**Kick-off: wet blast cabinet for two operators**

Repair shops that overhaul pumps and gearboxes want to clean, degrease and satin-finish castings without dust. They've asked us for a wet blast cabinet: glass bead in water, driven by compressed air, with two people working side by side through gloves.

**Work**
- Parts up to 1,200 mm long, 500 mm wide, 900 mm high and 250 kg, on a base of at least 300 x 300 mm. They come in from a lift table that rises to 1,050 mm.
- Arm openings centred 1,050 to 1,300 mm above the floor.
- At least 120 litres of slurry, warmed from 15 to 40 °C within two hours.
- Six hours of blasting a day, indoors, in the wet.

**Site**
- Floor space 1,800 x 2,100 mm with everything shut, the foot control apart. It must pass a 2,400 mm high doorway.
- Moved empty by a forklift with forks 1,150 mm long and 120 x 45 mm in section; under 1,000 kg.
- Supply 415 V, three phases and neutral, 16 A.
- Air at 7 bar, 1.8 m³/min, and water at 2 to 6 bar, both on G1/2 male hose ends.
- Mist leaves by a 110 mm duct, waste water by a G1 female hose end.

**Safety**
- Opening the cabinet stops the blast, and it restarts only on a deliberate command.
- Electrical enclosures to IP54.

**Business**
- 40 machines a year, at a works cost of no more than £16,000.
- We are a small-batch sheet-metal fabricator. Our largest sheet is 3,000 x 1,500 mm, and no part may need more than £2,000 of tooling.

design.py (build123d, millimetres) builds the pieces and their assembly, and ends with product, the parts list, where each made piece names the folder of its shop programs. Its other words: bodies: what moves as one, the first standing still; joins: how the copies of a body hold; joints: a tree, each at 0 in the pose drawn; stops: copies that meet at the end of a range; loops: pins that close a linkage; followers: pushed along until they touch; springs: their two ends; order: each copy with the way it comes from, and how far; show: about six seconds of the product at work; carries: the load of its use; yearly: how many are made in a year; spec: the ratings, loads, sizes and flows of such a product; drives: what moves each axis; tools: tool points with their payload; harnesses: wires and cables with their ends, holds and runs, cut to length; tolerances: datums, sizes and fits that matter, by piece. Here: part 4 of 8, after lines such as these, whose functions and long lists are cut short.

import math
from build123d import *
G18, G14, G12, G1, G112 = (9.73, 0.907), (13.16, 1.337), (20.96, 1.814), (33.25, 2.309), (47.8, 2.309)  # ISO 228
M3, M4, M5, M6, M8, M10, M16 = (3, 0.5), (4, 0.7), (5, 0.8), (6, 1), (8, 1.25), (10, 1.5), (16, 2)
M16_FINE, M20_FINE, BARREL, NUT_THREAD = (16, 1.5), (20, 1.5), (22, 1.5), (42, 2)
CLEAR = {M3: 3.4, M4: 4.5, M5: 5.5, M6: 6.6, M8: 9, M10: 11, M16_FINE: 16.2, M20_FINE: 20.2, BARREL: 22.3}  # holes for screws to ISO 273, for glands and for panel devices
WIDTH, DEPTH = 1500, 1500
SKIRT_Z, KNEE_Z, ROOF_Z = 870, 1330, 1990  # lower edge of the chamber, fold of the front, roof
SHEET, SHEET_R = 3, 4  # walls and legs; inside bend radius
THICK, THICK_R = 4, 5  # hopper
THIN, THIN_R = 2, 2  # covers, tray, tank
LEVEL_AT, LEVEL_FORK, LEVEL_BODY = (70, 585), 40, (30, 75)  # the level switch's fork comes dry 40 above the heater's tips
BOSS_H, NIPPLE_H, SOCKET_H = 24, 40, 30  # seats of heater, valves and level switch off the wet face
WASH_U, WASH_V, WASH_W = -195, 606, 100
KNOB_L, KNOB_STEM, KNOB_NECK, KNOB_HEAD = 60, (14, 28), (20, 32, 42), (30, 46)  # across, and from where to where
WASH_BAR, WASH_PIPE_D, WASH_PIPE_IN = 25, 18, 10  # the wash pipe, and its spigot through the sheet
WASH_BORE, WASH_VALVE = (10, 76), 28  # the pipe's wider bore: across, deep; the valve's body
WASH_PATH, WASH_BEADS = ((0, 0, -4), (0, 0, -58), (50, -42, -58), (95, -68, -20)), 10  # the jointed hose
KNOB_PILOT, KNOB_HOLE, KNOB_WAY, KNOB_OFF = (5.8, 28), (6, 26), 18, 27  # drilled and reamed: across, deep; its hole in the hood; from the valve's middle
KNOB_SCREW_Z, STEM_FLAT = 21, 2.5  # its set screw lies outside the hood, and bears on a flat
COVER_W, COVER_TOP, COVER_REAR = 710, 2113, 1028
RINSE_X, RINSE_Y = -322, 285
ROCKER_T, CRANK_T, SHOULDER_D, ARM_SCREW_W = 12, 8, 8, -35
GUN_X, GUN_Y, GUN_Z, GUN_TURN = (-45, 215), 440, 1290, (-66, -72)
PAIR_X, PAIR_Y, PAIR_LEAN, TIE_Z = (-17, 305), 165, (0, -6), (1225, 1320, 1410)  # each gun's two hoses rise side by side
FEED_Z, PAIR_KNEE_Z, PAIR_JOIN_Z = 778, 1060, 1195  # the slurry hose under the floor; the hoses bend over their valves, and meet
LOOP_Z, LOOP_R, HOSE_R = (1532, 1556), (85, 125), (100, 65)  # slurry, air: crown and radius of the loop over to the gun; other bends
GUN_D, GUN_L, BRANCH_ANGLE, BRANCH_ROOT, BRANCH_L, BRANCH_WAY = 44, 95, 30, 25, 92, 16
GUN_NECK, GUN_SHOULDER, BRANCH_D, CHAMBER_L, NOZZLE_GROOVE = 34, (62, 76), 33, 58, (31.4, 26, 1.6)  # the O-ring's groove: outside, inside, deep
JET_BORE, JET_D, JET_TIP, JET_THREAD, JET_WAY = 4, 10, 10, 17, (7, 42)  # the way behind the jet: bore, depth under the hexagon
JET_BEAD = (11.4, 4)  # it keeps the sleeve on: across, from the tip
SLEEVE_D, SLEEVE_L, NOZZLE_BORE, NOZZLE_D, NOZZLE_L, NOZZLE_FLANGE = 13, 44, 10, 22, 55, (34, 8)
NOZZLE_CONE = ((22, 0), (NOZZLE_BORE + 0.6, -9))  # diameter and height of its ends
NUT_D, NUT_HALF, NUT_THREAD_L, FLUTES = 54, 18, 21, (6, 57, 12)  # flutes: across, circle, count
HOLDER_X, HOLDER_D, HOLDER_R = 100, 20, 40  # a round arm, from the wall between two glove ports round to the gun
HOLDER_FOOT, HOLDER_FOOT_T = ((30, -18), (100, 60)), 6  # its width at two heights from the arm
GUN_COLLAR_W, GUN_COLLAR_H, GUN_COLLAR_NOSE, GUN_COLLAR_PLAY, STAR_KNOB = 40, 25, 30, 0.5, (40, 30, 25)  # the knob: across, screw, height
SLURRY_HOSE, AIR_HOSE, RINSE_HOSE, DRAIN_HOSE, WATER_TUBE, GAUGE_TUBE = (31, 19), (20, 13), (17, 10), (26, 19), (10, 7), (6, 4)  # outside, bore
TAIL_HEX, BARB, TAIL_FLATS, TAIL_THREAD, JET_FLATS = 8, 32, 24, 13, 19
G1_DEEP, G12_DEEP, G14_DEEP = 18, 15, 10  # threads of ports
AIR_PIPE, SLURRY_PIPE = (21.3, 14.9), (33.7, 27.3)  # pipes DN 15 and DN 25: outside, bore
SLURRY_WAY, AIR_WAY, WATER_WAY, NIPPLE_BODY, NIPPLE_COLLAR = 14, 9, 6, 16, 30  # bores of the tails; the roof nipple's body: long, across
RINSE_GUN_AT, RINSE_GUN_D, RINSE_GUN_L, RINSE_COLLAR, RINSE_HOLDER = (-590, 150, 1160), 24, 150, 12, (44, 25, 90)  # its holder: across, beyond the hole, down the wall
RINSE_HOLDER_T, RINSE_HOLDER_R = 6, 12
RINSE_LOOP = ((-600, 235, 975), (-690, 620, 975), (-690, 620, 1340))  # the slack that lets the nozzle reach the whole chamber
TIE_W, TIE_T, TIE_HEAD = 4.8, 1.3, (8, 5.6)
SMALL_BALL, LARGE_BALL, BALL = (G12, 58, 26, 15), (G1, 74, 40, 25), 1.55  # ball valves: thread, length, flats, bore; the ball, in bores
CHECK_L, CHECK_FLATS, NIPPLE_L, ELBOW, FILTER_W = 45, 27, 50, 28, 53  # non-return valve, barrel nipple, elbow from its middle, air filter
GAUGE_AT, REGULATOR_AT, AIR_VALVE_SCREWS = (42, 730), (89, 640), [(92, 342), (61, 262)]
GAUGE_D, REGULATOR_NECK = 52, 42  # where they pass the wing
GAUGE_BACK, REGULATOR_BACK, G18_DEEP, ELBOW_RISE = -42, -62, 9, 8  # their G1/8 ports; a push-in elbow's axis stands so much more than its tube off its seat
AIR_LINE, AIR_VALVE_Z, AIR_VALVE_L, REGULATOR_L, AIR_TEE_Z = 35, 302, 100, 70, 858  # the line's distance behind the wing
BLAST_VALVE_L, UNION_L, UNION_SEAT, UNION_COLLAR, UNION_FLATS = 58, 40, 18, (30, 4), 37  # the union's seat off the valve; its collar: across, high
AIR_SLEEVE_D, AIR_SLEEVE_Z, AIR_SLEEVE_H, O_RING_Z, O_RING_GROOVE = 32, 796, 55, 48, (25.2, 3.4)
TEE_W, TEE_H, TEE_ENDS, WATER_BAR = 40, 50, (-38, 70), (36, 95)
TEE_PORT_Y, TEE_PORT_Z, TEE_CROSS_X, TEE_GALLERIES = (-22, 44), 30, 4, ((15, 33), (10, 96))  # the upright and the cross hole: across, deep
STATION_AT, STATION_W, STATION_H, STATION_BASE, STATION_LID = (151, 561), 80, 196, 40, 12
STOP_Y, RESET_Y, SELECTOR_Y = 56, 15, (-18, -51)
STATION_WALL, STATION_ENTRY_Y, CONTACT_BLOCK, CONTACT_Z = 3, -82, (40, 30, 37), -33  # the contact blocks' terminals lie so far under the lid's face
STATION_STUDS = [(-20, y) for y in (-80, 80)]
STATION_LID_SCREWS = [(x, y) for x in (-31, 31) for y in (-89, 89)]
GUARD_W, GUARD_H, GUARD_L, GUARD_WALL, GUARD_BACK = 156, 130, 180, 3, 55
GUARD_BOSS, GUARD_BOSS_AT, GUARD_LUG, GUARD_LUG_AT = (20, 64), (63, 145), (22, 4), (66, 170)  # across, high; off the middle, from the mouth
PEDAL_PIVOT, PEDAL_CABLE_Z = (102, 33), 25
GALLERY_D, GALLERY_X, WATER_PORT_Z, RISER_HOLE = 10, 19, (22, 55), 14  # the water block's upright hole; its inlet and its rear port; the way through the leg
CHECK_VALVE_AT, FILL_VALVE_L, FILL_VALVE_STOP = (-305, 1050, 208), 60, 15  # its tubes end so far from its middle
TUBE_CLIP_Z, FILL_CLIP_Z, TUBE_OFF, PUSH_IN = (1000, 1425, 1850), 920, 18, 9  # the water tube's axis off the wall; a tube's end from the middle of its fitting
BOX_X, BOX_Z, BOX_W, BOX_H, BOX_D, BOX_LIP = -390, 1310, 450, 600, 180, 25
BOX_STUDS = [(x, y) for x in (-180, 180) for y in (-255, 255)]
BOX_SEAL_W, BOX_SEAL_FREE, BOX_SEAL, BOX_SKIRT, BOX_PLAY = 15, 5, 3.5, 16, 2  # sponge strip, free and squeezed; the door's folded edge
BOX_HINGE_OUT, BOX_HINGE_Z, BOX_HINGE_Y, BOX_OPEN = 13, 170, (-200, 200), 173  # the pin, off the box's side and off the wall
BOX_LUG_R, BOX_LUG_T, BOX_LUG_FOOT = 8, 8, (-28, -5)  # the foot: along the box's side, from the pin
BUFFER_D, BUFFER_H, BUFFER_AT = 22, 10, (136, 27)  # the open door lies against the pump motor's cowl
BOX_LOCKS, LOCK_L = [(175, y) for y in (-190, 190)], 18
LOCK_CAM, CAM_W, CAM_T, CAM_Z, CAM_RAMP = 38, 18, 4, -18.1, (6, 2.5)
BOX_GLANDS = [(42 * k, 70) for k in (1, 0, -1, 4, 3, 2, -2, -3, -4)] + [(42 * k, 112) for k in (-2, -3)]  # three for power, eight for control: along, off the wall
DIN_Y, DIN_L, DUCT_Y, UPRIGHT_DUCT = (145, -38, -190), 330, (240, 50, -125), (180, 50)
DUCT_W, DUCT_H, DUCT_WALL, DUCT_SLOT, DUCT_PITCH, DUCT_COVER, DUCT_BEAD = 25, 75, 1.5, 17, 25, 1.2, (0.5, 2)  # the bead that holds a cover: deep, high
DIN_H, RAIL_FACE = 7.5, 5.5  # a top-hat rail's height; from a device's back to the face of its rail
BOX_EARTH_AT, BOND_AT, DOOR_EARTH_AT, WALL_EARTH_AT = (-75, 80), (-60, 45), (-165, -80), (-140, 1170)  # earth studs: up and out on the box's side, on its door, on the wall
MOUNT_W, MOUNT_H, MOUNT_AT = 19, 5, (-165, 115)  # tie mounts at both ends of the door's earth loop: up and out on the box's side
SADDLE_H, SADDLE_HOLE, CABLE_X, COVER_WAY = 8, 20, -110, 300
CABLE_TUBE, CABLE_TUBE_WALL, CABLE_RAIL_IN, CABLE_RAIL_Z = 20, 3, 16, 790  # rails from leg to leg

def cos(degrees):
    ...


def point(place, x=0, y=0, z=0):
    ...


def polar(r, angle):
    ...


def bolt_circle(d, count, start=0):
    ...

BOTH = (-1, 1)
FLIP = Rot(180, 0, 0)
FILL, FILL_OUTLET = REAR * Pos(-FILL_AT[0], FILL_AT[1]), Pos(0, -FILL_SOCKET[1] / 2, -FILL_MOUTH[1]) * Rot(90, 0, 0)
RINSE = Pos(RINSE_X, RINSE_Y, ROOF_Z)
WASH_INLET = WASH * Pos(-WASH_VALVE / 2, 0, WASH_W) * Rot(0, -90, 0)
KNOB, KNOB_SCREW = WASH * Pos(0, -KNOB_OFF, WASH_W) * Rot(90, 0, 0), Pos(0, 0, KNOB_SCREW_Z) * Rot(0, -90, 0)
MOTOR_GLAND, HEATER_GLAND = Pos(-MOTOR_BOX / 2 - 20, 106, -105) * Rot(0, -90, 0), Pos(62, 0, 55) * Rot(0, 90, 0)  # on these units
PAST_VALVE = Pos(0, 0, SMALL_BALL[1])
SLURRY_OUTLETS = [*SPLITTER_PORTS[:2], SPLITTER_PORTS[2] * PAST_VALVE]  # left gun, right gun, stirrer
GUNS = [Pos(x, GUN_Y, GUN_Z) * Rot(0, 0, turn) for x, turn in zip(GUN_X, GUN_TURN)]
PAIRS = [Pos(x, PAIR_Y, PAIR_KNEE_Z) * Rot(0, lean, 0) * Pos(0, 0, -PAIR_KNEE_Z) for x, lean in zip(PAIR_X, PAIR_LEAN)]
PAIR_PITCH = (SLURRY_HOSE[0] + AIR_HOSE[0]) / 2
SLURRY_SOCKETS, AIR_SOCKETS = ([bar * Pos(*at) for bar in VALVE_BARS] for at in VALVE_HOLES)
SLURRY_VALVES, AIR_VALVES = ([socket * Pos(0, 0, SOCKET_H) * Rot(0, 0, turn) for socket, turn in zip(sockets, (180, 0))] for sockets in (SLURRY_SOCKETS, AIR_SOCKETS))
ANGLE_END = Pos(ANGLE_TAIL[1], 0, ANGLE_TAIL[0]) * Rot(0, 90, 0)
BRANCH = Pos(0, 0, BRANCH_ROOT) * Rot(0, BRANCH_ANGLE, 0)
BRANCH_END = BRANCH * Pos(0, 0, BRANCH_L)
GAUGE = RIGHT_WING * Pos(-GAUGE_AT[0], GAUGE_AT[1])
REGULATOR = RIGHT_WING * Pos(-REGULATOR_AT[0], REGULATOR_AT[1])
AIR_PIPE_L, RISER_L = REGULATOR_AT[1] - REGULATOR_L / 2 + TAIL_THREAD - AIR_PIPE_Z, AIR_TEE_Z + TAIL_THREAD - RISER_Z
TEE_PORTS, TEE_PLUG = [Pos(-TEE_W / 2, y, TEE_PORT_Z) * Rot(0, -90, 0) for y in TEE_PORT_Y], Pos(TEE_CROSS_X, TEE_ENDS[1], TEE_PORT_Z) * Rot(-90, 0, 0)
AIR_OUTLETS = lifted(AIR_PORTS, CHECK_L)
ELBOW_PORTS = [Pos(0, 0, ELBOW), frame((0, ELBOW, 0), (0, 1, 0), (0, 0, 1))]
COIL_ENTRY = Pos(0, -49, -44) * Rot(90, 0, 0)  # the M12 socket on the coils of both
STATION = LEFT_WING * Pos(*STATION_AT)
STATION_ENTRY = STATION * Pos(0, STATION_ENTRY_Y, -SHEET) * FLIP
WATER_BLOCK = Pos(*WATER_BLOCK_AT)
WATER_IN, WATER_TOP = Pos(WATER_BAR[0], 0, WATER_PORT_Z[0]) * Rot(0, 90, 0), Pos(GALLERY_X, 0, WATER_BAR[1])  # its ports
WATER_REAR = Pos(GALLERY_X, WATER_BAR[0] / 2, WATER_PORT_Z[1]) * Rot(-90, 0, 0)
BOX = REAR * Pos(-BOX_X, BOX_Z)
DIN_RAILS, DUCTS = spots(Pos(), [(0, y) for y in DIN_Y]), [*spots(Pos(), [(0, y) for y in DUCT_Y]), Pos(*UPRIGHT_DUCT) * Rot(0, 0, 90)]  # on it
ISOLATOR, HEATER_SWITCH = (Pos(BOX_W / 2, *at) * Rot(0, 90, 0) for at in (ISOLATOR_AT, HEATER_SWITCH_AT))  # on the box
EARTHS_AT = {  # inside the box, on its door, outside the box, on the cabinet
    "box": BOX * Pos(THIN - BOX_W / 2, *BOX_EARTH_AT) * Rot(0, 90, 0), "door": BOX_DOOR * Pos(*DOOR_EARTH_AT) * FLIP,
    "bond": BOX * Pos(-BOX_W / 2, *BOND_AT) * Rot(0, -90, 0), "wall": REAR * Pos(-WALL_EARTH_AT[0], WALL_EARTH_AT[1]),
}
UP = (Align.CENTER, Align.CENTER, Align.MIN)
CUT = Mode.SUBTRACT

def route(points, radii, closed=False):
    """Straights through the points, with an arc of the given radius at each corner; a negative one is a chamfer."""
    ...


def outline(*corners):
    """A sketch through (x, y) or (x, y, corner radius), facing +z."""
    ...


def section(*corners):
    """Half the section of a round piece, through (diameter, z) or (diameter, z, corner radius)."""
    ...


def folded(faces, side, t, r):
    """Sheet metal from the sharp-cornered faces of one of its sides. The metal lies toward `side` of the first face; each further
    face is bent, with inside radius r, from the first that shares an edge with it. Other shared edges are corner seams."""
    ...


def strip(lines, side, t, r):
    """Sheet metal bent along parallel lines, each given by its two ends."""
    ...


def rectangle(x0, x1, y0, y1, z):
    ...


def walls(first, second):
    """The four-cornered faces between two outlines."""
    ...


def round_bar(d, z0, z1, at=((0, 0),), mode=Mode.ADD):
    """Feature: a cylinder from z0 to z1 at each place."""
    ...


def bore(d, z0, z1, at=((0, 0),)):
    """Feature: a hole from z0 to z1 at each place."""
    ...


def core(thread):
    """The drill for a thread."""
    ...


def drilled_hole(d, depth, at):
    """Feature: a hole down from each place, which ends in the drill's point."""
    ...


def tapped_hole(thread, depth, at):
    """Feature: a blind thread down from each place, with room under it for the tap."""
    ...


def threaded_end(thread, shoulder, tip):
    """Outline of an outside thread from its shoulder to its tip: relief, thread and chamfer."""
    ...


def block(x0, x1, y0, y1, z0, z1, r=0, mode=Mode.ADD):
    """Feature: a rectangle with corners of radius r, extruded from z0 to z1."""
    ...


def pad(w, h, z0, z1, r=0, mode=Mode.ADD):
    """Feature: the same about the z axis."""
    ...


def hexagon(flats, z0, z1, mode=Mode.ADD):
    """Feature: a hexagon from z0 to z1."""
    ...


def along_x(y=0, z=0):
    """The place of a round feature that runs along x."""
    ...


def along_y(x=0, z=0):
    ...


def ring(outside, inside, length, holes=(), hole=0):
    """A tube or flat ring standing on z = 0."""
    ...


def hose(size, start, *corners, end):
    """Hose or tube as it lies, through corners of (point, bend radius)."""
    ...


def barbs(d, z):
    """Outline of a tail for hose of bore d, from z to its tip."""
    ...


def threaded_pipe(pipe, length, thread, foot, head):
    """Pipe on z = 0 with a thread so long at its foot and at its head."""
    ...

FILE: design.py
# ---------------------------------------------------------------- guns


def gun_casting():
    """The gun body with its mixing chamber, before its ports are drilled and tapped."""
    with BuildPart() as body:
        revolve(section((0, 0), *threaded_end(NUT_THREAD, NUT_HALF + 4, 0)[::-1], (GUN_D, NUT_HALF + 4), (GUN_D, GUN_SHOULDER[0]), (GUN_NECK, GUN_SHOULDER[1]), (GUN_NECK, GUN_L, 2), (0, GUN_L)), Axis.Z)
        round_bar(BRANCH_D, 12, BRANCH_L, [BRANCH])
        bore(NOZZLE_CONE[0][0], 0, CHAMBER_L)
        bore(core(M16_FINE), 0, GUN_L)
        add(ring(*NOZZLE_GROOVE), mode=CUT)
    return body.part


def make_gun_body():  # the nozzle seats on z = 0
    with BuildPart() as body:
        add(gun_casting())
        bore(M16_FINE[0], GUN_L - JET_THREAD - 3, GUN_L)
        bore(BRANCH_WAY, 0, BRANCH_L, [BRANCH])
        tapped_hole(G12, G12_DEEP, [BRANCH_END])
    return body.part


def make_air_jet():
    tip, top = JET_TIP - GUN_L, TAIL_HEX + BARB
    with BuildPart() as jet:
        revolve(section(
            (JET_BORE, tip), (JET_D - 3, tip), (JET_BEAD[0], tip + JET_BEAD[1] - 1), (JET_D, tip + JET_BEAD[1]), (JET_D, -JET_THREAD),
            *threaded_end(M16_FINE, 0, -JET_THREAD)[::-1], (AIR_HOSE[1] - 1, 0), *barbs(AIR_HOSE[1], TAIL_HEX), (JET_BORE, top)), Axis.Z)
        hexagon(JET_FLATS, 0, TAIL_HEX)
        drilled_hole(JET_WAY[0], top + JET_WAY[1], [Pos(0, 0, top)])
    return jet.part


def make_jet_sleeve():  # stretched over the jet's bead; it takes the wear of the slurry
    return ring(SLEEVE_D, JET_D - 0.3, SLEEVE_L)


def make_blast_nozzle():
    d, t = NOZZLE_FLANGE
    with BuildPart() as nozzle:
        revolve(section((d, 0), (d, -t), (NOZZLE_D, -t), (NOZZLE_D, -NOZZLE_L), (NOZZLE_BORE, -NOZZLE_L), (NOZZLE_BORE, NOZZLE_CONE[-1][1]), *NOZZLE_CONE[::-1]), Axis.Z)
    return nozzle.part


def make_nozzle_nut():  # M42 x 2, fluted for the hand
    eye, seat, end = NOZZLE_D + 0.5, -NOZZLE_FLANGE[1], NUT_HALF - NUT_THREAD_L
    with BuildPart() as nut:
        revolve(section((eye, -NUT_HALF), (NUT_D, -NUT_HALF, 2), (NUT_D, NUT_HALF, 1), (NUT_THREAD[0], NUT_HALF), (NUT_THREAD[0], end), (39.8, end), (39.8, seat), (eye, seat)), Axis.Z)
        bore(FLUTES[0], -NUT_HALF, NUT_HALF, bolt_circle(*FLUTES[1:], 15))
    return nut.part


def make_o_ring(d, cord):
    with BuildPart() as seal:
        Torus((d + cord) / 2, cord / 2)
    return seal.part


def holder_path():
    return route([(HOLDER_X, SHEET + HOLDER_FOOT_T - GUN_Y), (HOLDER_X, 0), (GUN_COLLAR_W / 2, 0)], [0, HOLDER_R, 0])


def make_gun_holder():
    with BuildPart() as arm:
        with BuildSketch(Plane(origin=holder_path() @ 0, z_dir=(0, 1, 0))):
            Circle(HOLDER_D / 2)
        sweep(path=holder_path())
    return arm.part


def make_holder_foot():  # it spreads the arm's load over the front wall
    half = [(wide / 2, high, 10) for wide, high in HOLDER_FOOT]
    with BuildPart() as foot:
        extrude(outline(*half, *((-x, *rest) for x, *rest in half[::-1])), HOLDER_FOOT_T)
    return foot.part


def make_gun_collar():  # a star knob clamps the nozzle in it against the gun's recoil of 30 N
    with BuildPart() as collar:
        block(-GUN_COLLAR_W / 2, GUN_COLLAR_W / 2, -GUN_COLLAR_NOSE, GUN_COLLAR_W / 2, -GUN_COLLAR_H / 2, GUN_COLLAR_H / 2)
        bore(NOZZLE_D + GUN_COLLAR_PLAY, -GUN_COLLAR_H / 2, GUN_COLLAR_H / 2, [(0, -GUN_COLLAR_PLAY / 2)])
        bore(M8[0], -GUN_COLLAR_NOSE, 0, along_y())
    return collar.part


def make_star_knob():  # the tip of its screw on z = 0
    d, screw, high = STAR_KNOB
    with BuildPart() as knob:
        revolve(section((0, 0), (M8[0], 0, -1), (M8[0], screw), (18, screw), (18, screw + 12), (d, screw + 14), (d, screw + high, 4), (0, screw + high)), Axis.Z)
        bore(12, screw, screw + high, bolt_circle(d + 4, 7, 10))
    return knob.part


def slurry_feed_hose(k):
    """From the manifold, along under the floor and up to the valve of gun k."""
    port, socket = SLURRY_OUTLETS[k], SLURRY_SOCKETS[k]
    return hose(SLURRY_HOSE, point(port, z=TAIL_HEX), (point(port, z=150), LOOP_R[0]), ((PAIR_X[k], PAIR_Y, FEED_Z), LOOP_R[0]), end=point(socket, z=-TAIL_HEX))


def make_left_slurry_feed_hose():
    return slurry_feed_hose(0)


def make_right_slurry_feed_hose():
    return slurry_feed_hose(1)


def slurry_hose(k):
    """From its valve, up by the front wall and over into gun k."""
    branch = GUNS[k] * BRANCH
    knee = [(point(PAIRS[k], z=PAIR_KNEE_Z), HOSE_R[0])] if PAIR_LEAN[k] else []
    loop = [(corner, LOOP_R[0]) for corner in (point(PAIRS[k], z=LOOP_Z[0]), point(branch, z=(LOOP_Z[0] - point(branch).Z) / cos(BRANCH_ANGLE)))]
    return hose(SLURRY_HOSE, point(SLURRY_VALVES[k] * PAST_VALVE, z=TAIL_HEX), *knee, *loop, end=point(branch, z=BRANCH_L + TAIL_HEX))


def make_left_slurry_hose():
    return slurry_hose(0)


def make_right_slurry_hose():
    return slurry_hose(1)


def air_feed_hose(k):
    """From the tee, along under the floor to the valve of gun k."""
    start, end = point(AIR_OUTLETS[k], z=TAIL_HEX), AIR_SOCKETS[k] * FLIP * ANGLE_END
    return hose(AIR_HOSE, start, ((point(end, z=170).X, start.Y, start.Z), HOSE_R[0]), (point(end, z=60), HOSE_R[0]), end=point(end, z=TAIL_HEX))


def make_left_air_feed_hose():
    return air_feed_hose(0)


def make_right_air_feed_hose():
    return air_feed_hose(1)


def gun_air_hose(k):
    """From its valve, up beside the slurry hose and over it into the jet of gun k."""
    start, beside = point(AIR_VALVES[k] * PAST_VALVE, z=TAIL_HEX), PAIRS[k] * Pos(-PAIR_PITCH, 0)
    rise = [(corner, HOSE_R[1]) for corner in ((start.X, start.Y, PAIR_KNEE_Z), point(beside, z=PAIR_JOIN_Z))]
    loop = [(corner, LOOP_R[1]) for corner in (point(beside, z=LOOP_Z[1]), point(GUNS[k], z=LOOP_Z[1] - GUN_Z))]
    return hose(AIR_HOSE, start, *rise, *loop, end=point(GUNS[k], z=GUN_L + TAIL_HEX))


def make_left_air_hose():
    return gun_air_hose(0)


def make_right_air_hose():
    return gun_air_hose(1)


def pair_outline(over):
    """A band drawn round a slurry hose and the air hose beside it."""
    large, small = SLURRY_HOSE[0] / 2 + over, AIR_HOSE[0] / 2 + over
    leaves = 90 + math.degrees(math.asin((large - small) / PAIR_PITCH))
    with BuildSketch() as band:
        with BuildLine():
            first = CenterArc((0, 0), large, -leaves, 2 * leaves)
            second = CenterArc((-PAIR_PITCH, 0), small, leaves, 360 - 2 * leaves)
            Line(first @ 1, second @ 0)
            Line(second @ 1, first @ 0)
        make_face()
    return band.sketch


def make_hose_tie():  # drawn a little into both hoses
    r, (head_w, head_h) = SLURRY_HOSE[0] / 2, TIE_HEAD
    with BuildPart() as strap:
        extrude(pair_outline(TIE_T - 0.2), TIE_W / 2, both=True)
        block(r, r + head_h, -head_w / 2, head_w / 2, -head_w / 2, head_w / 2, 1)
        extrude(pair_outline(-0.2), TIE_W / 2, both=True, mode=CUT)
    return strap.part


def make_rinse_hose():
    x, y, z = RINSE_GUN_AT
    slack = [(corner, HOSE_R[0]) for corner in (*RINSE_LOOP, (x, y, RINSE_LOOP[-1][2]))]
    return hose(RINSE_HOSE, point(RINSE, z=-NIPPLE_BODY), (point(RINSE, z=-70), 150), ((-455, 200, 1400), 300), *slack, end=(x, y, z + TAIL_HEX))


def make_rinse_nozzle():  # a rubber spout that opens when it is bent
    with BuildPart() as nozzle:
        revolve(section(
            (WATER_WAY, -RINSE_GUN_L), (16, -RINSE_GUN_L, 3), (RINSE_GUN_D, -40), (RINSE_GUN_D, -RINSE_COLLAR), (32, -RINSE_COLLAR), (32, TAIL_HEX, 3),
            *barbs(RINSE_HOSE[1], TAIL_HEX), (WATER_WAY, TAIL_HEX + BARB)), Axis.Z)
    return nozzle.part


def make_rinse_holder():
    root, (wide, nose, foot) = SHEET - RINSE_GUN_AT[1], RINSE_HOLDER
    lines = [[(side * wide / 2, y, z) for side in BOTH] for y, z in ((nose, 0), (root, 0), (root, -foot))]
    with BuildPart() as holder:
        add(strip(lines, (0, 0, -1), RINSE_HOLDER_T, RINSE_HOLDER_R))
        fillet(holder.edges().filter_by(Axis.Z).group_by(Axis.Y)[-1], 15)
        bore(RINSE_GUN_D + 0.5, -RINSE_HOLDER_T, 0)
    return holder.part


# ---------------------------------------------------------------- air and water


def make_ball_valve(thread, length, flats, passage, spigot=0):
    """Along z from 0, where it is female or has a male spigot; its stem stands on +x."""
    with BuildPart() as body:
        hexagon(flats, 0, 0.2 * length)
        hexagon(flats, 0.8 * length, length)
        round_bar(flats - 1, 0, length)
        round_bar(flats + 4, 0.3 * length, 0.7 * length)
        round_bar(18, 0, flats / 2 + 12, along_x(0, length / 2))
        if spigot:
            round_bar(thread[0], -spigot, 0)
        else:
            bore(thread[0], 0, G12_DEEP)
        bore(thread[0], length - G12_DEEP, length)
        bore(passage, -spigot, length)
        with Locations((0, 0, length / 2)):
            Sphere(BALL * passage / 2 + 0.1, rotation=(0, 0, 180), mode=CUT)
        bore(10.1, 0, flats, along_x(0, length / 2))
    return body.part


def make_valve_lever(_thread, _length, flats, passage, reach):
    """Ball, stem and lever about the valve's middle, in the open position."""
    top = flats / 2 + 13
    with BuildPart() as lever:
        Sphere(BALL * passage / 2, rotation=(0, 0, 180))
        round_bar(10, 0, top + 8, along_x())
        bore(passage, -passage, passage)
        extrude(Plane.XZ * outline((top, -10), (top, 14), (top + 12, 28), (top + 12, reach, 1), (top + 16, reach, 1), (top + 16, 26), (top + 3, 12), (top + 3, -10)), 8, both=True)
    return lever.part


def make_check_valve():  # it keeps slurry out of the air line
    with BuildPart() as valve:
        round_bar(G12[0], -TAIL_THREAD, 0)
        round_bar(CHECK_FLATS - 1, 0, CHECK_L)
        hexagon(CHECK_FLATS, CHECK_L - G12_DEEP, CHECK_L)
        bore(AIR_HOSE[1], -TAIL_THREAD, CHECK_L)
        bore(G12[0], CHECK_L - G12_DEEP, CHECK_L)
    return valve.part


def make_air_elbow():  # G1/2 female
    with BuildPart() as elbow:
        add(hose((24, AIR_PIPE[1]), point(ELBOW_PORTS[0], z=-10), ((0, 0, 0), 13), end=point(ELBOW_PORTS[1], z=-10)))
        round_bar(27, -14, 0, ELBOW_PORTS)
        bore(G12[0], -G12_DEEP + 0.5, 0, ELBOW_PORTS)
    return elbow.part


def make_air_filter():  # head, metal bowl and drain; the air goes along y
    end = FILTER_W / 2
    with BuildPart() as unit:
        pad(FILTER_W, FILTER_W, -24, 18, 8)
        revolve(section((0, -24), (50, -24), (50, -38), (46, -38), (46, -112, 12), (14, -112), (14, -124), (8, -124), (8, -134), (0, -134)), Axis.Z)
        bore(AIR_PIPE[1], -end, end, along_y())
        bore(G12[0], end - G12_DEEP, end, along_y())
        bore(G12[0], -end, G12_DEEP - end, along_y())
    return unit.part


def make_air_nipple():  # G1/2 both ends
    return ring(G12[0], AIR_PIPE[1], NIPPLE_L)


def in_line_ports(length, z=0):
    """Feature: a G1/2 port at each end of a body that lies along y."""
    bore(G12[0], length / 2 - G12_DEEP, length / 2, along_y(0, z))
    bore(G12[0], -length / 2, G12_DEEP - length / 2, along_y(0, z))
    bore(AIR_HOSE[1], -length / 2, length / 2, along_y(0, z))


def solenoid():
    """Feature: a valve's coil and its socket."""
    pad(34, 42, -62, -20, 5)
    block(-14, 14, -40, -21, -58, -30, 3)
    round_bar(12, -9, 0, [COIL_ENTRY])


def make_air_valve():  # the safety relay shuts off the air with it; about its middle on the air line, z out of the wing
    with BuildPart() as valve:
        block(-20, 38, -AIR_VALVE_L / 2, AIR_VALVE_L / 2, -20, AIR_LINE - SHEET, 4)
        solenoid()
        in_line_ports(AIR_VALVE_L)
        bore(M6[0], AIR_LINE - SHEET - 12, AIR_LINE, air_valve_holes())
    return valve.part


def make_blast_valve():  # the pedal opens it; it follows the regulator, so the gauge reads with the pedal up
    with BuildPart() as valve:
        pad(40, BLAST_VALVE_L, -20, 14, 4)
        solenoid()
        in_line_ports(BLAST_VALVE_L)
    return valve.part


def make_hexagon_nipple():  # G1/2 both ends
    with BuildPart() as nipple:
        round_bar(G12[0], -TAIL_THREAD, TAIL_HEX + TAIL_THREAD)
        hexagon(TAIL_FLATS, 0, TAIL_HEX)
        bore(AIR_PIPE[1], -TAIL_THREAD, TAIL_HEX + TAIL_THREAD)
    return nipple.part


def make_union_stub():  # G1/2 male
    with BuildPart() as stub:
        round_bar(G12[0], -TAIL_THREAD, 0)
        hexagon(UNION_COLLAR[0], 0, TAIL_HEX)
        round_bar(G1[0], TAIL_HEX, UNION_SEAT)
        bore(AIR_PIPE[1], -TAIL_THREAD, UNION_SEAT)
    return stub.part


def make_union_swivel():  # G1/2 female; under its slack nut it is spun onto the riser, so the tee needn't turn
    with BuildPart() as swivel:
        round_bar(UNION_COLLAR[0], UNION_SEAT, UNION_SEAT + UNION_COLLAR[1])
        round_bar(CHECK_FLATS, UNION_SEAT, UNION_L - 10)
        hexagon(TAIL_FLATS, UNION_L - 10, UNION_L)
        bore(AIR_PIPE[1], UNION_SEAT, UNION_L)
        bore(G12[0], UNION_L - G12_DEEP, UNION_L)
    return swivel.part


def make_union_nut():
    shoulder = UNION_SEAT + UNION_COLLAR[1]
    with BuildPart() as nut:
        hexagon(UNION_FLATS, TAIL_HEX + 1, shoulder + 4)
        bore(G1[0], 0, shoulder)
        bore(CHECK_FLATS + 0.8, 0, UNION_L)
    return nut.part


def air_valve_holes():
    return [(REGULATOR_AT[0] - u, z - AIR_VALVE_Z) for u, z in AIR_VALVE_SCREWS]


def make_air_pipe():  # G1/2 both ends
    return threaded_pipe(AIR_PIPE, AIR_PIPE_L, G12, G12_DEEP + 4, G12_DEEP + 4)


def make_air_riser():  # G1/2 both ends
    return threaded_pipe(AIR_PIPE, RISER_L, G12, G12_DEEP + 4, G12_DEEP + 4)


def make_regulator():
    with BuildPart() as body:
        pad(44, REGULATOR_L, REGULATOR_BACK, -SHEET, 6)
        round_bar(REGULATOR_NECK, -SHEET, 12)
        in_line_ports(REGULATOR_L, -AIR_LINE)
        bore(G18[0], REGULATOR_BACK, REGULATOR_BACK + G18_DEEP)
        bore(GAUGE_TUBE[1], REGULATOR_BACK, -AIR_LINE)
        bore(12.1, -12, 12)
    return body.part


def make_regulator_knob():
    with BuildPart() as knob:
        revolve(section((0, -12), (12, -12), (12, 12.3), (38, 12.3), (38, 18), (41.5, 20), (41.5, 56, 5), (0, 56)), Axis.Z)
        bore(6, 24, 57, bolt_circle(45, 12, 15))
    return knob.part


def make_regulator_nut():
    with BuildPart() as nut:
        revolve(section((REGULATOR_NECK, 0), (58, 0), (58, 9, 2), (REGULATOR_NECK, 9)), Axis.Z)
        bore(6, 2, 9, bolt_circle(61, 12, 15))
    return nut.part


def make_gauge():
    with BuildPart() as case:
        revolve(section((0, -28), (GAUGE_D, -28), (GAUGE_D, 0), (68, 0), (68, 6, 3), (53, 6), (53, 5.5), (56, 5.5), (56, 1), (0, 1)), Axis.Z)
        hexagon(14, GAUGE_BACK, -28)
        bore(G18[0], GAUGE_BACK, GAUGE_BACK + G18_DEEP)
    return case.part


def make_gauge_dial():
    with BuildPart() as dial:
        revolve(section((0, 0), (56, 0), (56, 2.7), (54, 2.7), (54, 1), (3, 1), (3, 2.5), (0, 2.5)), Axis.Z)
        with BuildSketch(Plane.XY.offset(1)):
            with PolarLocations(22, 11, -45, 270, endpoint=True):
                Rectangle(6, 1)
        extrude(amount=-0.3, mode=CUT)
    return dial.part


def make_gauge_hand():
    with BuildPart() as hand:
        extrude(outline((-8, -1.8), (22, -0.5), (22, 0.5), (-8, 1.8)), 1)
        round_bar(7, 0, 1.5)
        bore(3, 0, 1.5)
    return hand.part


def make_gauge_glass():
    with BuildPart() as glass:
        round_bar(56, 0, 1.5)
    return glass.part


def make_push_in(thread, tube, outlets):
    """Fitting on a male thread that points to -z: straight if there are no outlets, else with side outlets at these angles."""
    d, high = tube[0], tube[0] + ELBOW_RISE
    mouths = [Pos(0, 0, high) * Rot(0, 0, angle) * Rot(0, 90, 0) for angle in outlets] or [Pos()]
    with BuildPart() as fitting:
        round_bar(thread[0], -7, 0)
        hexagon(d + 7, 0, 5)
        round_bar(d + 6, 0, high + d / 2 + 4 if outlets else 22)
        round_bar(d + 5, 0, 24, mouths)
        bore(tube[1], -7, high)
        bore(tube[1] - 0.5, 0, 24, mouths)
        bore(d, PUSH_IN, 24, mouths)
    return fitting.part

def make_gauge_tube():
    off = GAUGE_TUBE[0] + ELBOW_RISE
    start, end = point(REGULATOR, PUSH_IN, 0, REGULATOR_BACK - off), point(GAUGE, 0, -PUSH_IN, GAUGE_BACK - off)
    return hose(GAUGE_TUBE, start, (point(REGULATOR, REGULATOR_AT[0] - GAUGE_AT[0], 0, REGULATOR_BACK - off), 20), (end - Vector(0, 0, 24), 20), end=end)


def make_air_sleeve():  # seals the riser in the hopper with an O-ring
    d, (groove, wide) = AIR_PIPE[0] + 0.3, O_RING_GROOVE
    with BuildPart() as sleeve:
        revolve(section((d, 0), (AIR_SLEEVE_D, 0), (AIR_SLEEVE_D, AIR_SLEEVE_H, -0.5), (d, AIR_SLEEVE_H, -0.5)), Axis.Z)
        bore(groove, O_RING_Z - wide / 2, O_RING_Z + wide / 2)
    return sleeve.part


def tee_galleries():
    """Diameter, depth and mouth of the two holes that join the air tee's ports."""
    return [(*size, mouth) for size, mouth in zip(TEE_GALLERIES, (FLIP, TEE_PLUG))]


def make_air_tee():  # three G1/2 ports, and a G1/4 plug over the cross hole
    with BuildPart() as tee:
        block(-TEE_W / 2, TEE_W / 2, *TEE_ENDS, 0, TEE_H)
        for d, depth, mouth in tee_galleries():
            drilled_hole(d, depth, [mouth])
        tapped_hole(G12, G12_DEEP, [FLIP, *TEE_PORTS])
        tapped_hole(G14, G14_DEEP, [TEE_PLUG])
    return tee.part


def make_tee_plug():  # G1/4
    with BuildPart() as plug:
        round_bar(G14[0], -8, 0)
        hexagon(6, -5, 0, CUT)
    return plug.part


def make_water_block():  # G1/2 in; G1/4 out to the sump and to the roof
    side, high = WATER_BAR
    with BuildPart() as manifold:
        block(0, side, -side / 2, side / 2, 0, high)
        drilled_hole(GALLERY_D, high - WATER_IN.position.Z, [WATER_TOP])
        tapped_hole(G14, G14_DEEP, [WATER_TOP, WATER_REAR])
        tapped_hole(G12, G12_DEEP, [WATER_IN])
    return manifold.part


def make_fill_valve():  # in-line stop and check valve for 10 mm tube, along x
    end = FILL_VALVE_L / 2
    with BuildPart() as valve:
        round_bar(17, -end, end, along_x())
        round_bar(21, -12, 12, along_x())
        bore(WATER_TUBE[1], -end, end, along_x())
        bore(WATER_TUBE[0], FILL_VALVE_STOP, end, along_x())
        bore(WATER_TUBE[0], -end, -FILL_VALVE_STOP, along_x())
        bore(6.1, 5, 11, along_y())
    return valve.part


def make_fill_valve_handle():  # in the open position
    with BuildPart() as handle:
        round_bar(6, 5, 12, along_y())
        block(-14, 14, 11, 20, -3.5, 3.5, 2)
    return handle.part


def make_fill_tube():
    x, y, z = CHECK_VALVE_AT
    elbow = WATER_BLOCK * WATER_TOP * Pos(0, 0, WATER_TUBE[0] + ELBOW_RISE)
    return hose(WATER_TUBE, point(elbow, PUSH_IN), (point(elbow, 43), 35), ((-645, 1335, 170), 80), ((-510, 1225, 160), 400), ((x - 70, y, z), 70), end=(x - FILL_VALVE_STOP, y, z))


def make_sump_tube():  # up behind the hopper to the fill socket
    (x, y, z), end = CHECK_VALVE_AT, point(FILL, 0, -PUSH_IN, TUBE_OFF)
    return hose(WATER_TUBE, (x + FILL_VALVE_STOP, y, z), ((20, y, z), 100), ((20, DEPTH - 200, 520), 300), ((end.X, end.Y, CABLE_RAIL_Z - 70), 100), end=end)


def make_water_riser():  # up the rear wall and over the roof
    start, y, z = point(WATER_BLOCK * WATER_REAR, z=PUSH_IN), DEPTH + TUBE_OFF, ROOF_Z + TUBE_OFF
    return hose(WATER_TUBE, start, ((start.X, DEPTH + 45, start.Z), 35), ((start.X, y, start.Z + 200), 100), ((start.X, y, z), 35),
                ((start.X, DEPTH - 120, z), 80), ((RINSE_X, COVER_REAR + 120, z), 80), end=point(RINSE, 0, PUSH_IN, TUBE_OFF))


def make_tube_clip():  # stand-off clip on a clinch stud
    with BuildPart() as clip:
        block(-8, 30, -8, 8, 0, SHEET, 3)
        block(-8, 8, -8, 8, 0, 24, 3)
        bore(WATER_TUBE[0], -8, 8, along_y(0, TUBE_OFF))
        block(-4, 4, -8, 8, TUBE_OFF, 24, mode=CUT)
        bore(CLEAR[M6], 0, SHEET, [(SADDLE_HOLE, 0)])
    return clip.part


def make_roof_nipple():  # G1/4 above the roof; a collar for the weld and a hose tail under it
    with BuildPart() as nipple:
        revolve(section(
            (WATER_WAY, 0), (WASH_PIPE_D, 0), (WASH_PIPE_D, -SHEET), (NIPPLE_COLLAR, -SHEET), (NIPPLE_COLLAR, -NIPPLE_BODY, -2),
            *((d, -z) for d, z in barbs(RINSE_HOSE[1], NIPPLE_BODY)), (WATER_WAY, -NIPPLE_BODY - BARB)), Axis.Z)
        tapped_hole(G14, G14_DEEP - 1, [Pos()])
    return nipple.part


def make_wash_tube():
    return hose(WATER_TUBE, point(RINSE, 0, -PUSH_IN, TUBE_OFF), ((RINSE_X, 140, ROOF_Z + TUBE_OFF), 35), (point(WASH_INLET, z=60), 35), end=point(WASH_INLET, z=PUSH_IN))


def make_wash_pipe():  # G1/4 male for the valve, G1/4 port for the nozzle
    mouth, seat = Pos(0, 0, -WASH_PIPE_IN) * FLIP, WASH_W - WASH_VALVE / 2
    with BuildPart() as pipe:
        revolve(section(
            (WATER_WAY, -WASH_PIPE_IN), (WASH_PIPE_D, -WASH_PIPE_IN), (WASH_PIPE_D, 0), (WASH_BAR, 0), (WASH_BAR, seat),
            *threaded_end(G14, seat, seat + 8), (WATER_WAY, seat + 8)), Axis.Z)
        drilled_hole(*WASH_BORE, [mouth])
        tapped_hole(G14, G14_DEEP, [mouth])
    return pipe.part


def make_wash_valve():  # angle needle valve
    face = -WASH_VALVE / 2
    with BuildPart() as valve:
        pad(WASH_VALVE, WASH_VALVE, face, -face, 3)
        round_bar(16, face - 12, face, along_y())
        bore(G14[0], face, -5)
        bore(G14[0], face, -7, along_x())
        bore(5, face, 2)
        bore(4, face, 0, along_x())
        bore(6.1, face - 12, -8, along_y())
    return valve.part


def make_wash_valve_stem():
    with BuildPart() as stem:
        round_bar(5.95, 8, 52)
        block(-3, -STEM_FLAT, -3, 3, 43, 52, mode=CUT)
    return stem.part


def make_wash_knob():
    with BuildPart() as knob:
        revolve(section((0, 0), (KNOB_STEM[0], 0), KNOB_STEM, *((KNOB_NECK[0], z) for z in KNOB_NECK[1:]), KNOB_HEAD, (KNOB_HEAD[0], KNOB_L, 3), (0, KNOB_L)), Axis.Z)
        drilled_hole(*KNOB_PILOT, [FLIP])
        bore(KNOB_HOLE[0], 0, KNOB_HOLE[1])
        bore(M4[0], 0, KNOB_STEM[0], [KNOB_SCREW])
    return knob.part


def make_wash_nozzle():  # jointed hose, bent down at the glass
    start, first, second, tip = WASH_PATH
    path = route(WASH_PATH, (0, 28, 40, 0))
    with BuildPart() as nozzle:
        add(hose((9, WATER_WAY), start, (first, 28), (second, 40), end=tip))
        for k in range(1, WASH_BEADS + 1):
            joint = Plane(origin=path @ (k / (WASH_BEADS + 1.5)), z_dir=path % (k / (WASH_BEADS + 1.5))).location
            revolve(joint * section((7.5, -5), (16, -5, -1), (16, 0, 4), (10.5, 5.5), (7.5, 5.5)), Axis(joint))
        hexagon(17, -6, 0)
        round_bar(G14[0], 0, 8)
        bore(WATER_WAY, -6, 8)
    return nozzle.part


# ---------------------------------------------------------------- electrics


def make_heater():  # G1 1/2, three hairpins, thermostat and cut-out in its head
    with BuildPart() as heater:
        round_bar(G112[0], -20, 0)
        hexagon(60, 0, 14)
        revolve(section((0, 14), (88, 14), (88, 95, 8), (0, 95)), Axis.Z)
        round_bar(22, -25, 0, [HEATER_GLAND])
        for angle in (0, 120, 240):
            add(Rot(0, 0, angle) * hose((8, 2), (14, -8, -20), ((14, -8, -300), 7.9), ((14, 8, -300), 7.9), end=(14, 8, -20)))
        round_bar(8, -200, -20)
    return heater.part


def make_level_switch():  # G1/2; a vibrating fork, which slurry doesn't jam
    (d, long), root = LEVEL_BODY, -SOCKET_H
    with BuildPart() as switch:
        revolve(section((0, root), (16, root), (16, -TAIL_THREAD), (G12[0], -TAIL_THREAD), (G12[0], 0), (d, 0), (d, long - 15, 3), (14, long - 15), (14, long), (0, long)), Axis.Z)
        hexagon(d + 2, 0, 12)
        for side in BOTH:
            block(side * 5 - 1, side * 5 + 1, -4, 4, root - LEVEL_FORK, root)
    return switch.part


def make_station_base():
    with BuildPart() as base:
        pad(STATION_W, STATION_H, 0, STATION_BASE, 6)
        pad(STATION_W - 2 * STATION_WALL, STATION_H - 2 * STATION_WALL, STATION_WALL, STATION_BASE, 3, CUT)
        round_bar(14, 0, STATION_BASE, STATION_LID_SCREWS)
        bore(M4[0], STATION_BASE - 12, STATION_BASE, STATION_LID_SCREWS)
        bore(CLEAR[M5], 0, STATION_WALL, STATION_STUDS)
        bore(M16_FINE[0], -SHEET - STATION_WALL, 0, [STATION.inverse() * STATION_ENTRY])
    return base.part


def make_station_lid():  # its face on z = 0
    with BuildPart() as lid:
        pad(STATION_W, STATION_H, -STATION_LID, 0, 6)
        fillet(lid.edges().group_by(Axis.Z)[-1], 2)
        pad(STATION_W - 2 * STATION_WALL, STATION_H - 2 * STATION_WALL, -STATION_LID, -STATION_WALL, 3, CUT)
        round_bar(14, -STATION_LID, -STATION_WALL, STATION_LID_SCREWS)
        bore(CLEAR[M4], -STATION_LID, 0, STATION_LID_SCREWS)
        bore(9, -STATION_WALL, 0, STATION_LID_SCREWS)
        bore(CLEAR[BARREL], -STATION_WALL, 0, [(0, y) for y in (STOP_Y, RESET_Y, *SELECTOR_Y)])  # 22 hole
    return lid.part


def make_panel_device():
    """Bezel and barrel of a 22 mm device, on a legend plate 1 thick."""
    with BuildPart() as device:
        revolve(section((0, -14), (22, -14), (22, 1), (29.5, 1), (29.5, 11, 2), (20.2, 11), (20.2, 2), (0, 2)), Axis.Z)
    return device.part


def make_contact_block(w, h, depth):  # it screws onto the barrel from behind
    with BuildPart() as contacts:
        round_bar(28, -12, 0)
        pad(w, h, -depth, -12, 2)
        bore(22, -12, 0)
    return contacts.part


def make_stop_head():
    with BuildPart() as head:
        revolve(section((0, 7), (20, 7), (20, 20), (40, 22), (40, 36, 6), (0, 39)), Axis.Z)
    return head.part


def make_reset_cap():
    with BuildPart() as cap:
        revolve(section((0, 6), (20, 6), (20, 14, 2), (0, 14)), Axis.Z)
    return cap.part


def make_selector_handle():
    with BuildPart() as handle:
        round_bar(20, 2, 13)
        pad(8, 28, 11.5, 26, 3)
    return handle.part


def make_stop_plate():
    with BuildPart() as plate:
        block(-21, 21, -20, 28, 0, 1, 5)
        bore(CLEAR[BARREL], 0, 1)
    return plate.part


def make_legend_plate():
    with BuildPart() as plate:
        block(-32, 16, -15, 15, 0, 1, 2)
        bore(CLEAR[BARREL], 0, 1)
    return plate.part


def make_gland(d, cable):
    """Cable gland, its thread pointing to -z."""
    with BuildPart() as gland:
        revolve(section((0, -8), (d, -8), (d, 5.5), (d + 5, 5.5), (d + 5, d + 3), (d - 1, d + 9), (0, d + 9)), Axis.Z)
        hexagon(d + 3, 0, 3.5)
        bore(cable, -8, d + 9)
    return gland.part


def make_gland_nut(d):
    with BuildPart() as nut:
        hexagon(d + 5, 0, 4)
        bore(d, 0, 4)
    return nut.part


def make_tie_saddle():  # the cables run along y
    with BuildPart() as saddle:
        block(-6, SADDLE_HOLE + 8, -8, 8, 0, SHEET, 3)
        pad(12, 16, 0, SADDLE_H, 3)
        pad(12, 6, SHEET, SADDLE_H - 2.5, mode=CUT)
        bore(CLEAR[M6], 0, SHEET, [(SADDLE_HOLE, 0)])
    return saddle.part


def make_tie_mount():  # the wire runs along y
    with BuildPart() as mount:
        pad(MOUNT_W, MOUNT_W, 0, THIN, 2)
        pad(8, 10, 0, MOUNT_H, 1)
        pad(8, 4, THIN, MOUNT_H - 1.5, mode=CUT)
    return mount.part


def guard_section(y, w, h, wall):
    x, top = w / 2 - wall, h - wall
    return Plane.XZ.offset(-y) * outline((-x, -wall), (x, -wall), (x - 5, top - 18, 8), (x - 26, top, 8), (26 - x, top, 8), (5 - x, top - 18, 8))


def make_pedal_guard():  # open toward -y
    rows = [(0, GUARD_W, GUARD_H), (GUARD_L - GUARD_BACK, GUARD_W - 16, GUARD_H - 8), (GUARD_L, GUARD_W - 36, GUARD_H - 55)]
    bosses, lugs = ([(side * x, y) for side in BOTH] for x, y in (GUARD_BOSS_AT, GUARD_LUG_AT))
    with BuildPart() as guard:
        loft([guard_section(*row, 0) for row in rows], ruled=True)
        with Locations(*bosses):  # over the guard's screws
            add(Solid.revolve(section((0, 0), (GUARD_BOSS[0], 0), (*GUARD_BOSS, 6), (0, GUARD_BOSS[1])), 360, Axis.Z))
        loft([guard_section(min(y, GUARD_L - GUARD_WALL), w, h, GUARD_WALL) for y, w, h in rows], ruled=True, mode=CUT)
        block(-62, 62, GUARD_L - GUARD_BACK, GUARD_L - 12, 0, 4)
        block(-58, 58, GUARD_L - GUARD_BACK, GUARD_L - 1, 0, 4)
        round_bar(GUARD_LUG[0], 0, GUARD_LUG[1], lugs)  # to screw it to the floor
        bore(CLEAR[M5], 0, GUARD_LUG[1], lugs)
        bore(M16_FINE[0], GUARD_L - 4, GUARD_L, along_y(0, PEDAL_CABLE_Z))
    return guard.part


def make_pedal_base():
    with BuildPart() as base:
        block(-40, 40, 8, GUARD_L - GUARD_BACK, 0, 14, 8)
        block(-40, 40, GUARD_L - 70, GUARD_L - 12, 4, 58, 4)
        for x in (-40, 35):
            block(x, x + 5, 92, GUARD_L - 60, 10, 42)
        bore(6.1, -40, 40, along_x(*PEDAL_PIVOT))
    return base.part


def make_pedal():
    with BuildPart() as pedal:
        block(-34.5, 34.5, 12, 108, 28, 38, 8)
        round_bar(6, -40, 40, along_x(*PEDAL_PIVOT))
        for y in range(22, 90, 12):
            block(-28, 28, y, y + 4, 38, 39.5, 1)
    return pedal.part


def make_control_box():
    back, mouth = (rectangle(THIN - BOX_W / 2, BOX_W / 2 - THIN, THIN - BOX_H / 2, BOX_H / 2 - THIN, z) for z in (THIN, BOX_D - THICK))
    with BuildPart() as box:
        add(folded([back, *walls(back, mouth)], (0, 0, -1), THIN, THIN_R))
        bore(CLEAR[M8], 0, THIN, BOX_STUDS)
        bore(CLEAR[BARREL], -THIN, 0, [ISOLATOR, HEATER_SWITCH])
        bore(M6[0], -THIN, 0, [BOX.inverse() * EARTHS_AT[name] for name in ("box", "bond")])
        for k, at in enumerate(BOX_GLANDS):
            bore(CLEAR[M20_FINE if k < 3 else M16_FINE], -BOX_H / 2, THIN - BOX_H / 2, along_y(*at))
    return box.part


def make_box_flange():  # the seal's seat; the locks' cams reach behind it
    with BuildPart() as flange:
        pad(BOX_W, BOX_H, 0, THICK, 2)
        pad(BOX_W - 2 * BOX_LIP, BOX_H - 2 * BOX_LIP, 0, THICK, 3, CUT)
    return flange.part


def make_isolator():
    with BuildPart() as switch:
        pad(64, 64, 0, 8, 5)
        round_bar(22, -13, 0)
        bore(10.1, -10, 8)
    return switch.part


def make_isolator_handle():
    with BuildPart() as handle:
        round_bar(10, -10, 9)
        round_bar(48, 8.3, 16)
        pad(14, 58, 14, 36, 5)
        bore(7, -7, 7, along_x(18, 27))  # for a padlock
    return handle.part


def make_box_seal():
    w, h = BOX_W - BOX_LIP, BOX_H - BOX_LIP
    with BuildPart() as seal:
        pad(w + BOX_SEAL_W, h + BOX_SEAL_W, 0, BOX_SEAL_FREE)
        pad(w - BOX_SEAL_W, h - BOX_SEAL_W, 0, BOX_SEAL_FREE, mode=CUT)
    return seal.part


def make_box_door():
    x, y = BOX_W / 2 + BOX_PLAY, BOX_H / 2 + BOX_PLAY
    face, edge = (rectangle(-x, x, -y, y, z) for z in (0, -BOX_SKIRT))
    with BuildPart() as door:
        add(folded([face, *walls(face, edge)], (0, 0, 1), THIN, THIN_R))
        bore(CLEAR[BARREL], 0, THIN, BOX_LOCKS)
        bore(M6[0], 0, THIN, [DOOR_EARTH_AT])
    return door.part


def make_box_buffer():
    with BuildPart() as buffer:
        revolve(section((0, 0), (BUFFER_D, 0), (BUFFER_D - 4, BUFFER_H, 2), (0, BUFFER_H)), Axis.Z)
    return buffer.part


def make_box_lug():  # about the hinge's pin
    heel, toe = BOX_LUG_FOOT
    with BuildPart() as lug:
        extrude(outline((BOX_HINGE_OUT, heel), (BOX_HINGE_OUT, toe), (0, toe), (0, 0), polar(BOX_LUG_R, 220)), BOX_LUG_T)
        round_bar(2 * BOX_LUG_R, 0, BOX_LUG_T)
        bore(M6[0], 0, BOX_LUG_T)
    return lug.part


def make_box_door_lug():
    edge = BOX_HINGE_OUT - BOX_PLAY - THIN
    with BuildPart() as lug:
        extrude(outline((0, -THIN), (edge, -THIN), (edge, BOX_D + BOX_SEAL - THIN_R - BOX_HINGE_Z), (0, BOX_LUG_R)), THICK)
        round_bar(2 * BOX_LUG_R, 0, THICK)
        bore(SHOULDER_D, 0, THICK)
    return lug.part


def make_box_lock():  # housing of a quarter-turn lock, on the door's outer face
    with BuildPart() as housing:
        revolve(section((14.1, -LOCK_L), (BARREL[0], -LOCK_L), (BARREL[0], 0), (28, 0), (28, 4, -1.5), (18.2, 4), (18.2, -6), (14.1, -6)), Axis.Z)
    return housing.part


def make_box_lock_insert():  # for a double-bit key; a square drives the cam
    with BuildPart() as insert:
        revolve(section((0, CAM_Z), (14, CAM_Z), (14, -6), (18, -6), (18, -3), (5, -3), (5, 3), (0, 3)), Axis.Z)
        pad(12, 2, -3, 2)
        pad(8, 8, CAM_Z - CAM_T + 0.5, CAM_Z)
        bore(M5[0], CAM_Z - CAM_T, CAM_Z + 8)
    return insert.part


def make_box_lock_cam():  # cranked to bear on the back of the box's flange; its ramps draw the door onto the seal
    seat, (ramp, fall) = -THIN - BOX_SEAL - THICK, CAM_RAMP
    face = [(-10, CAM_Z), (15, CAM_Z), (23, seat), (LOCK_CAM, seat)]
    side = [(CAM_W / 2, CAM_Z - CAM_T), (CAM_W / 2, seat - fall), (CAM_W / 2 - ramp, seat)]
    with BuildPart() as cam:
        extrude(Plane.XZ * outline(*face, *((x + shift, z - CAM_T) for (x, z), shift in zip(face[::-1], (0, 1.5, 1.5, 0)))), CAM_W / 2, both=True)
        extrude(Plane.YZ * outline(*side, *((-y, z) for y, z in side[::-1])), LOCK_CAM, both=True, mode=Mode.INTERSECT)
        pad(8.1, 8.1, CAM_Z - CAM_T, CAM_Z, mode=CUT)
    return cam.part


def rail_studs(places=(Pos(),)):
    """Two studs hold each rail and each duct."""
    return [place * Pos(side * (DIN_L / 2 - 10), 0) for place in places for side in BOTH]


def make_mounting_plate():
    with BuildPart() as plate:
        pad(BOX_W - 2 * BOX_LIP - 10, BOX_H - 2 * BOX_LIP - 10, -SHEET, 0, 5)
        bore(CLEAR[M8], -SHEET, 0, BOX_STUDS)
        bore(M5[0], -SHEET, 0, rail_studs(DIN_RAILS + DUCTS))
    return plate.part


def make_din_rail():  # top-hat rail 35 x 7.5
    half = [(13.5, 0), (13.5, DIN_H - 1), (17.5, DIN_H - 1), (17.5, DIN_H), (12.5, DIN_H), (12.5, 1)]
    with BuildPart() as rail:
        extrude(Plane.YZ * outline(*half, *((-y, z) for y, z in half[::-1])), DIN_L / 2, both=True)
        bore(CLEAR[M5], 0, 1, rail_studs())
    return rail.part


def make_wire_duct():
    with BuildPart() as duct:
        pad(DIN_L, DUCT_W, 0, DUCT_H)
        pad(DIN_L, DUCT_W - 2 * DUCT_WALL, DUCT_WALL, DUCT_H, mode=CUT)
        with Locations((0, 0, 10)):
            with GridLocations(DUCT_PITCH, 1, DIN_L // DUCT_PITCH, 1):
                Box(DUCT_SLOT, DUCT_W, DUCT_H, align=UP, mode=CUT)
        with Locations(*[(0, side * DUCT_W / 2, DUCT_H - 2 * DUCT_BEAD[1]) for side in BOTH]):
            Box(DIN_L, 2 * DUCT_BEAD[0], DUCT_BEAD[1], align=UP, mode=CUT)
        bore(CLEAR[M5], 0, DUCT_WALL, rail_studs())
    return duct.part


def make_duct_cover():  # it snaps over the duct's fingers
    y, (deep, high) = DUCT_W / 2, DUCT_BEAD
    half = [(y + DUCT_COVER, DUCT_COVER), (y + DUCT_COVER, -2.5 * high), (y, -2.5 * high), (y, -2 * high), (y - deep, -1.4 * high), (y - deep, -high), (y, -high), (y, 0)]
    with BuildPart() as cover:
        extrude(Plane.YZ * outline(*half, *((-y, z) for y, z in half[::-1])), DIN_L / 2, both=True)
    return cover.part


def terminals_of(width, height, _depth, _front, shoulder, upper, lower):
    """The mouth of each terminal of a rail device, by its mark."""
    sides = {1: upper.split(), -1: lower.split()}
    return {mark: Pos(width * (0.5 - (k + 0.5) / len(marks)), side * height / 2, RAIL_FACE + min(30, 0.55 * shoulder)) * Rot(-90 * side, 0, 0) for side, marks in sides.items() for k, mark in enumerate(marks)}


def rail_foot(width):
    """Feature: the foot that clips over a top-hat rail 35 x 7.5, with a catch of 0.5 at each side."""
    pad(width, 34, 0, RAIL_FACE, mode=CUT)
    pad(width, 35.2, RAIL_FACE - 1.1, RAIL_FACE, mode=CUT)
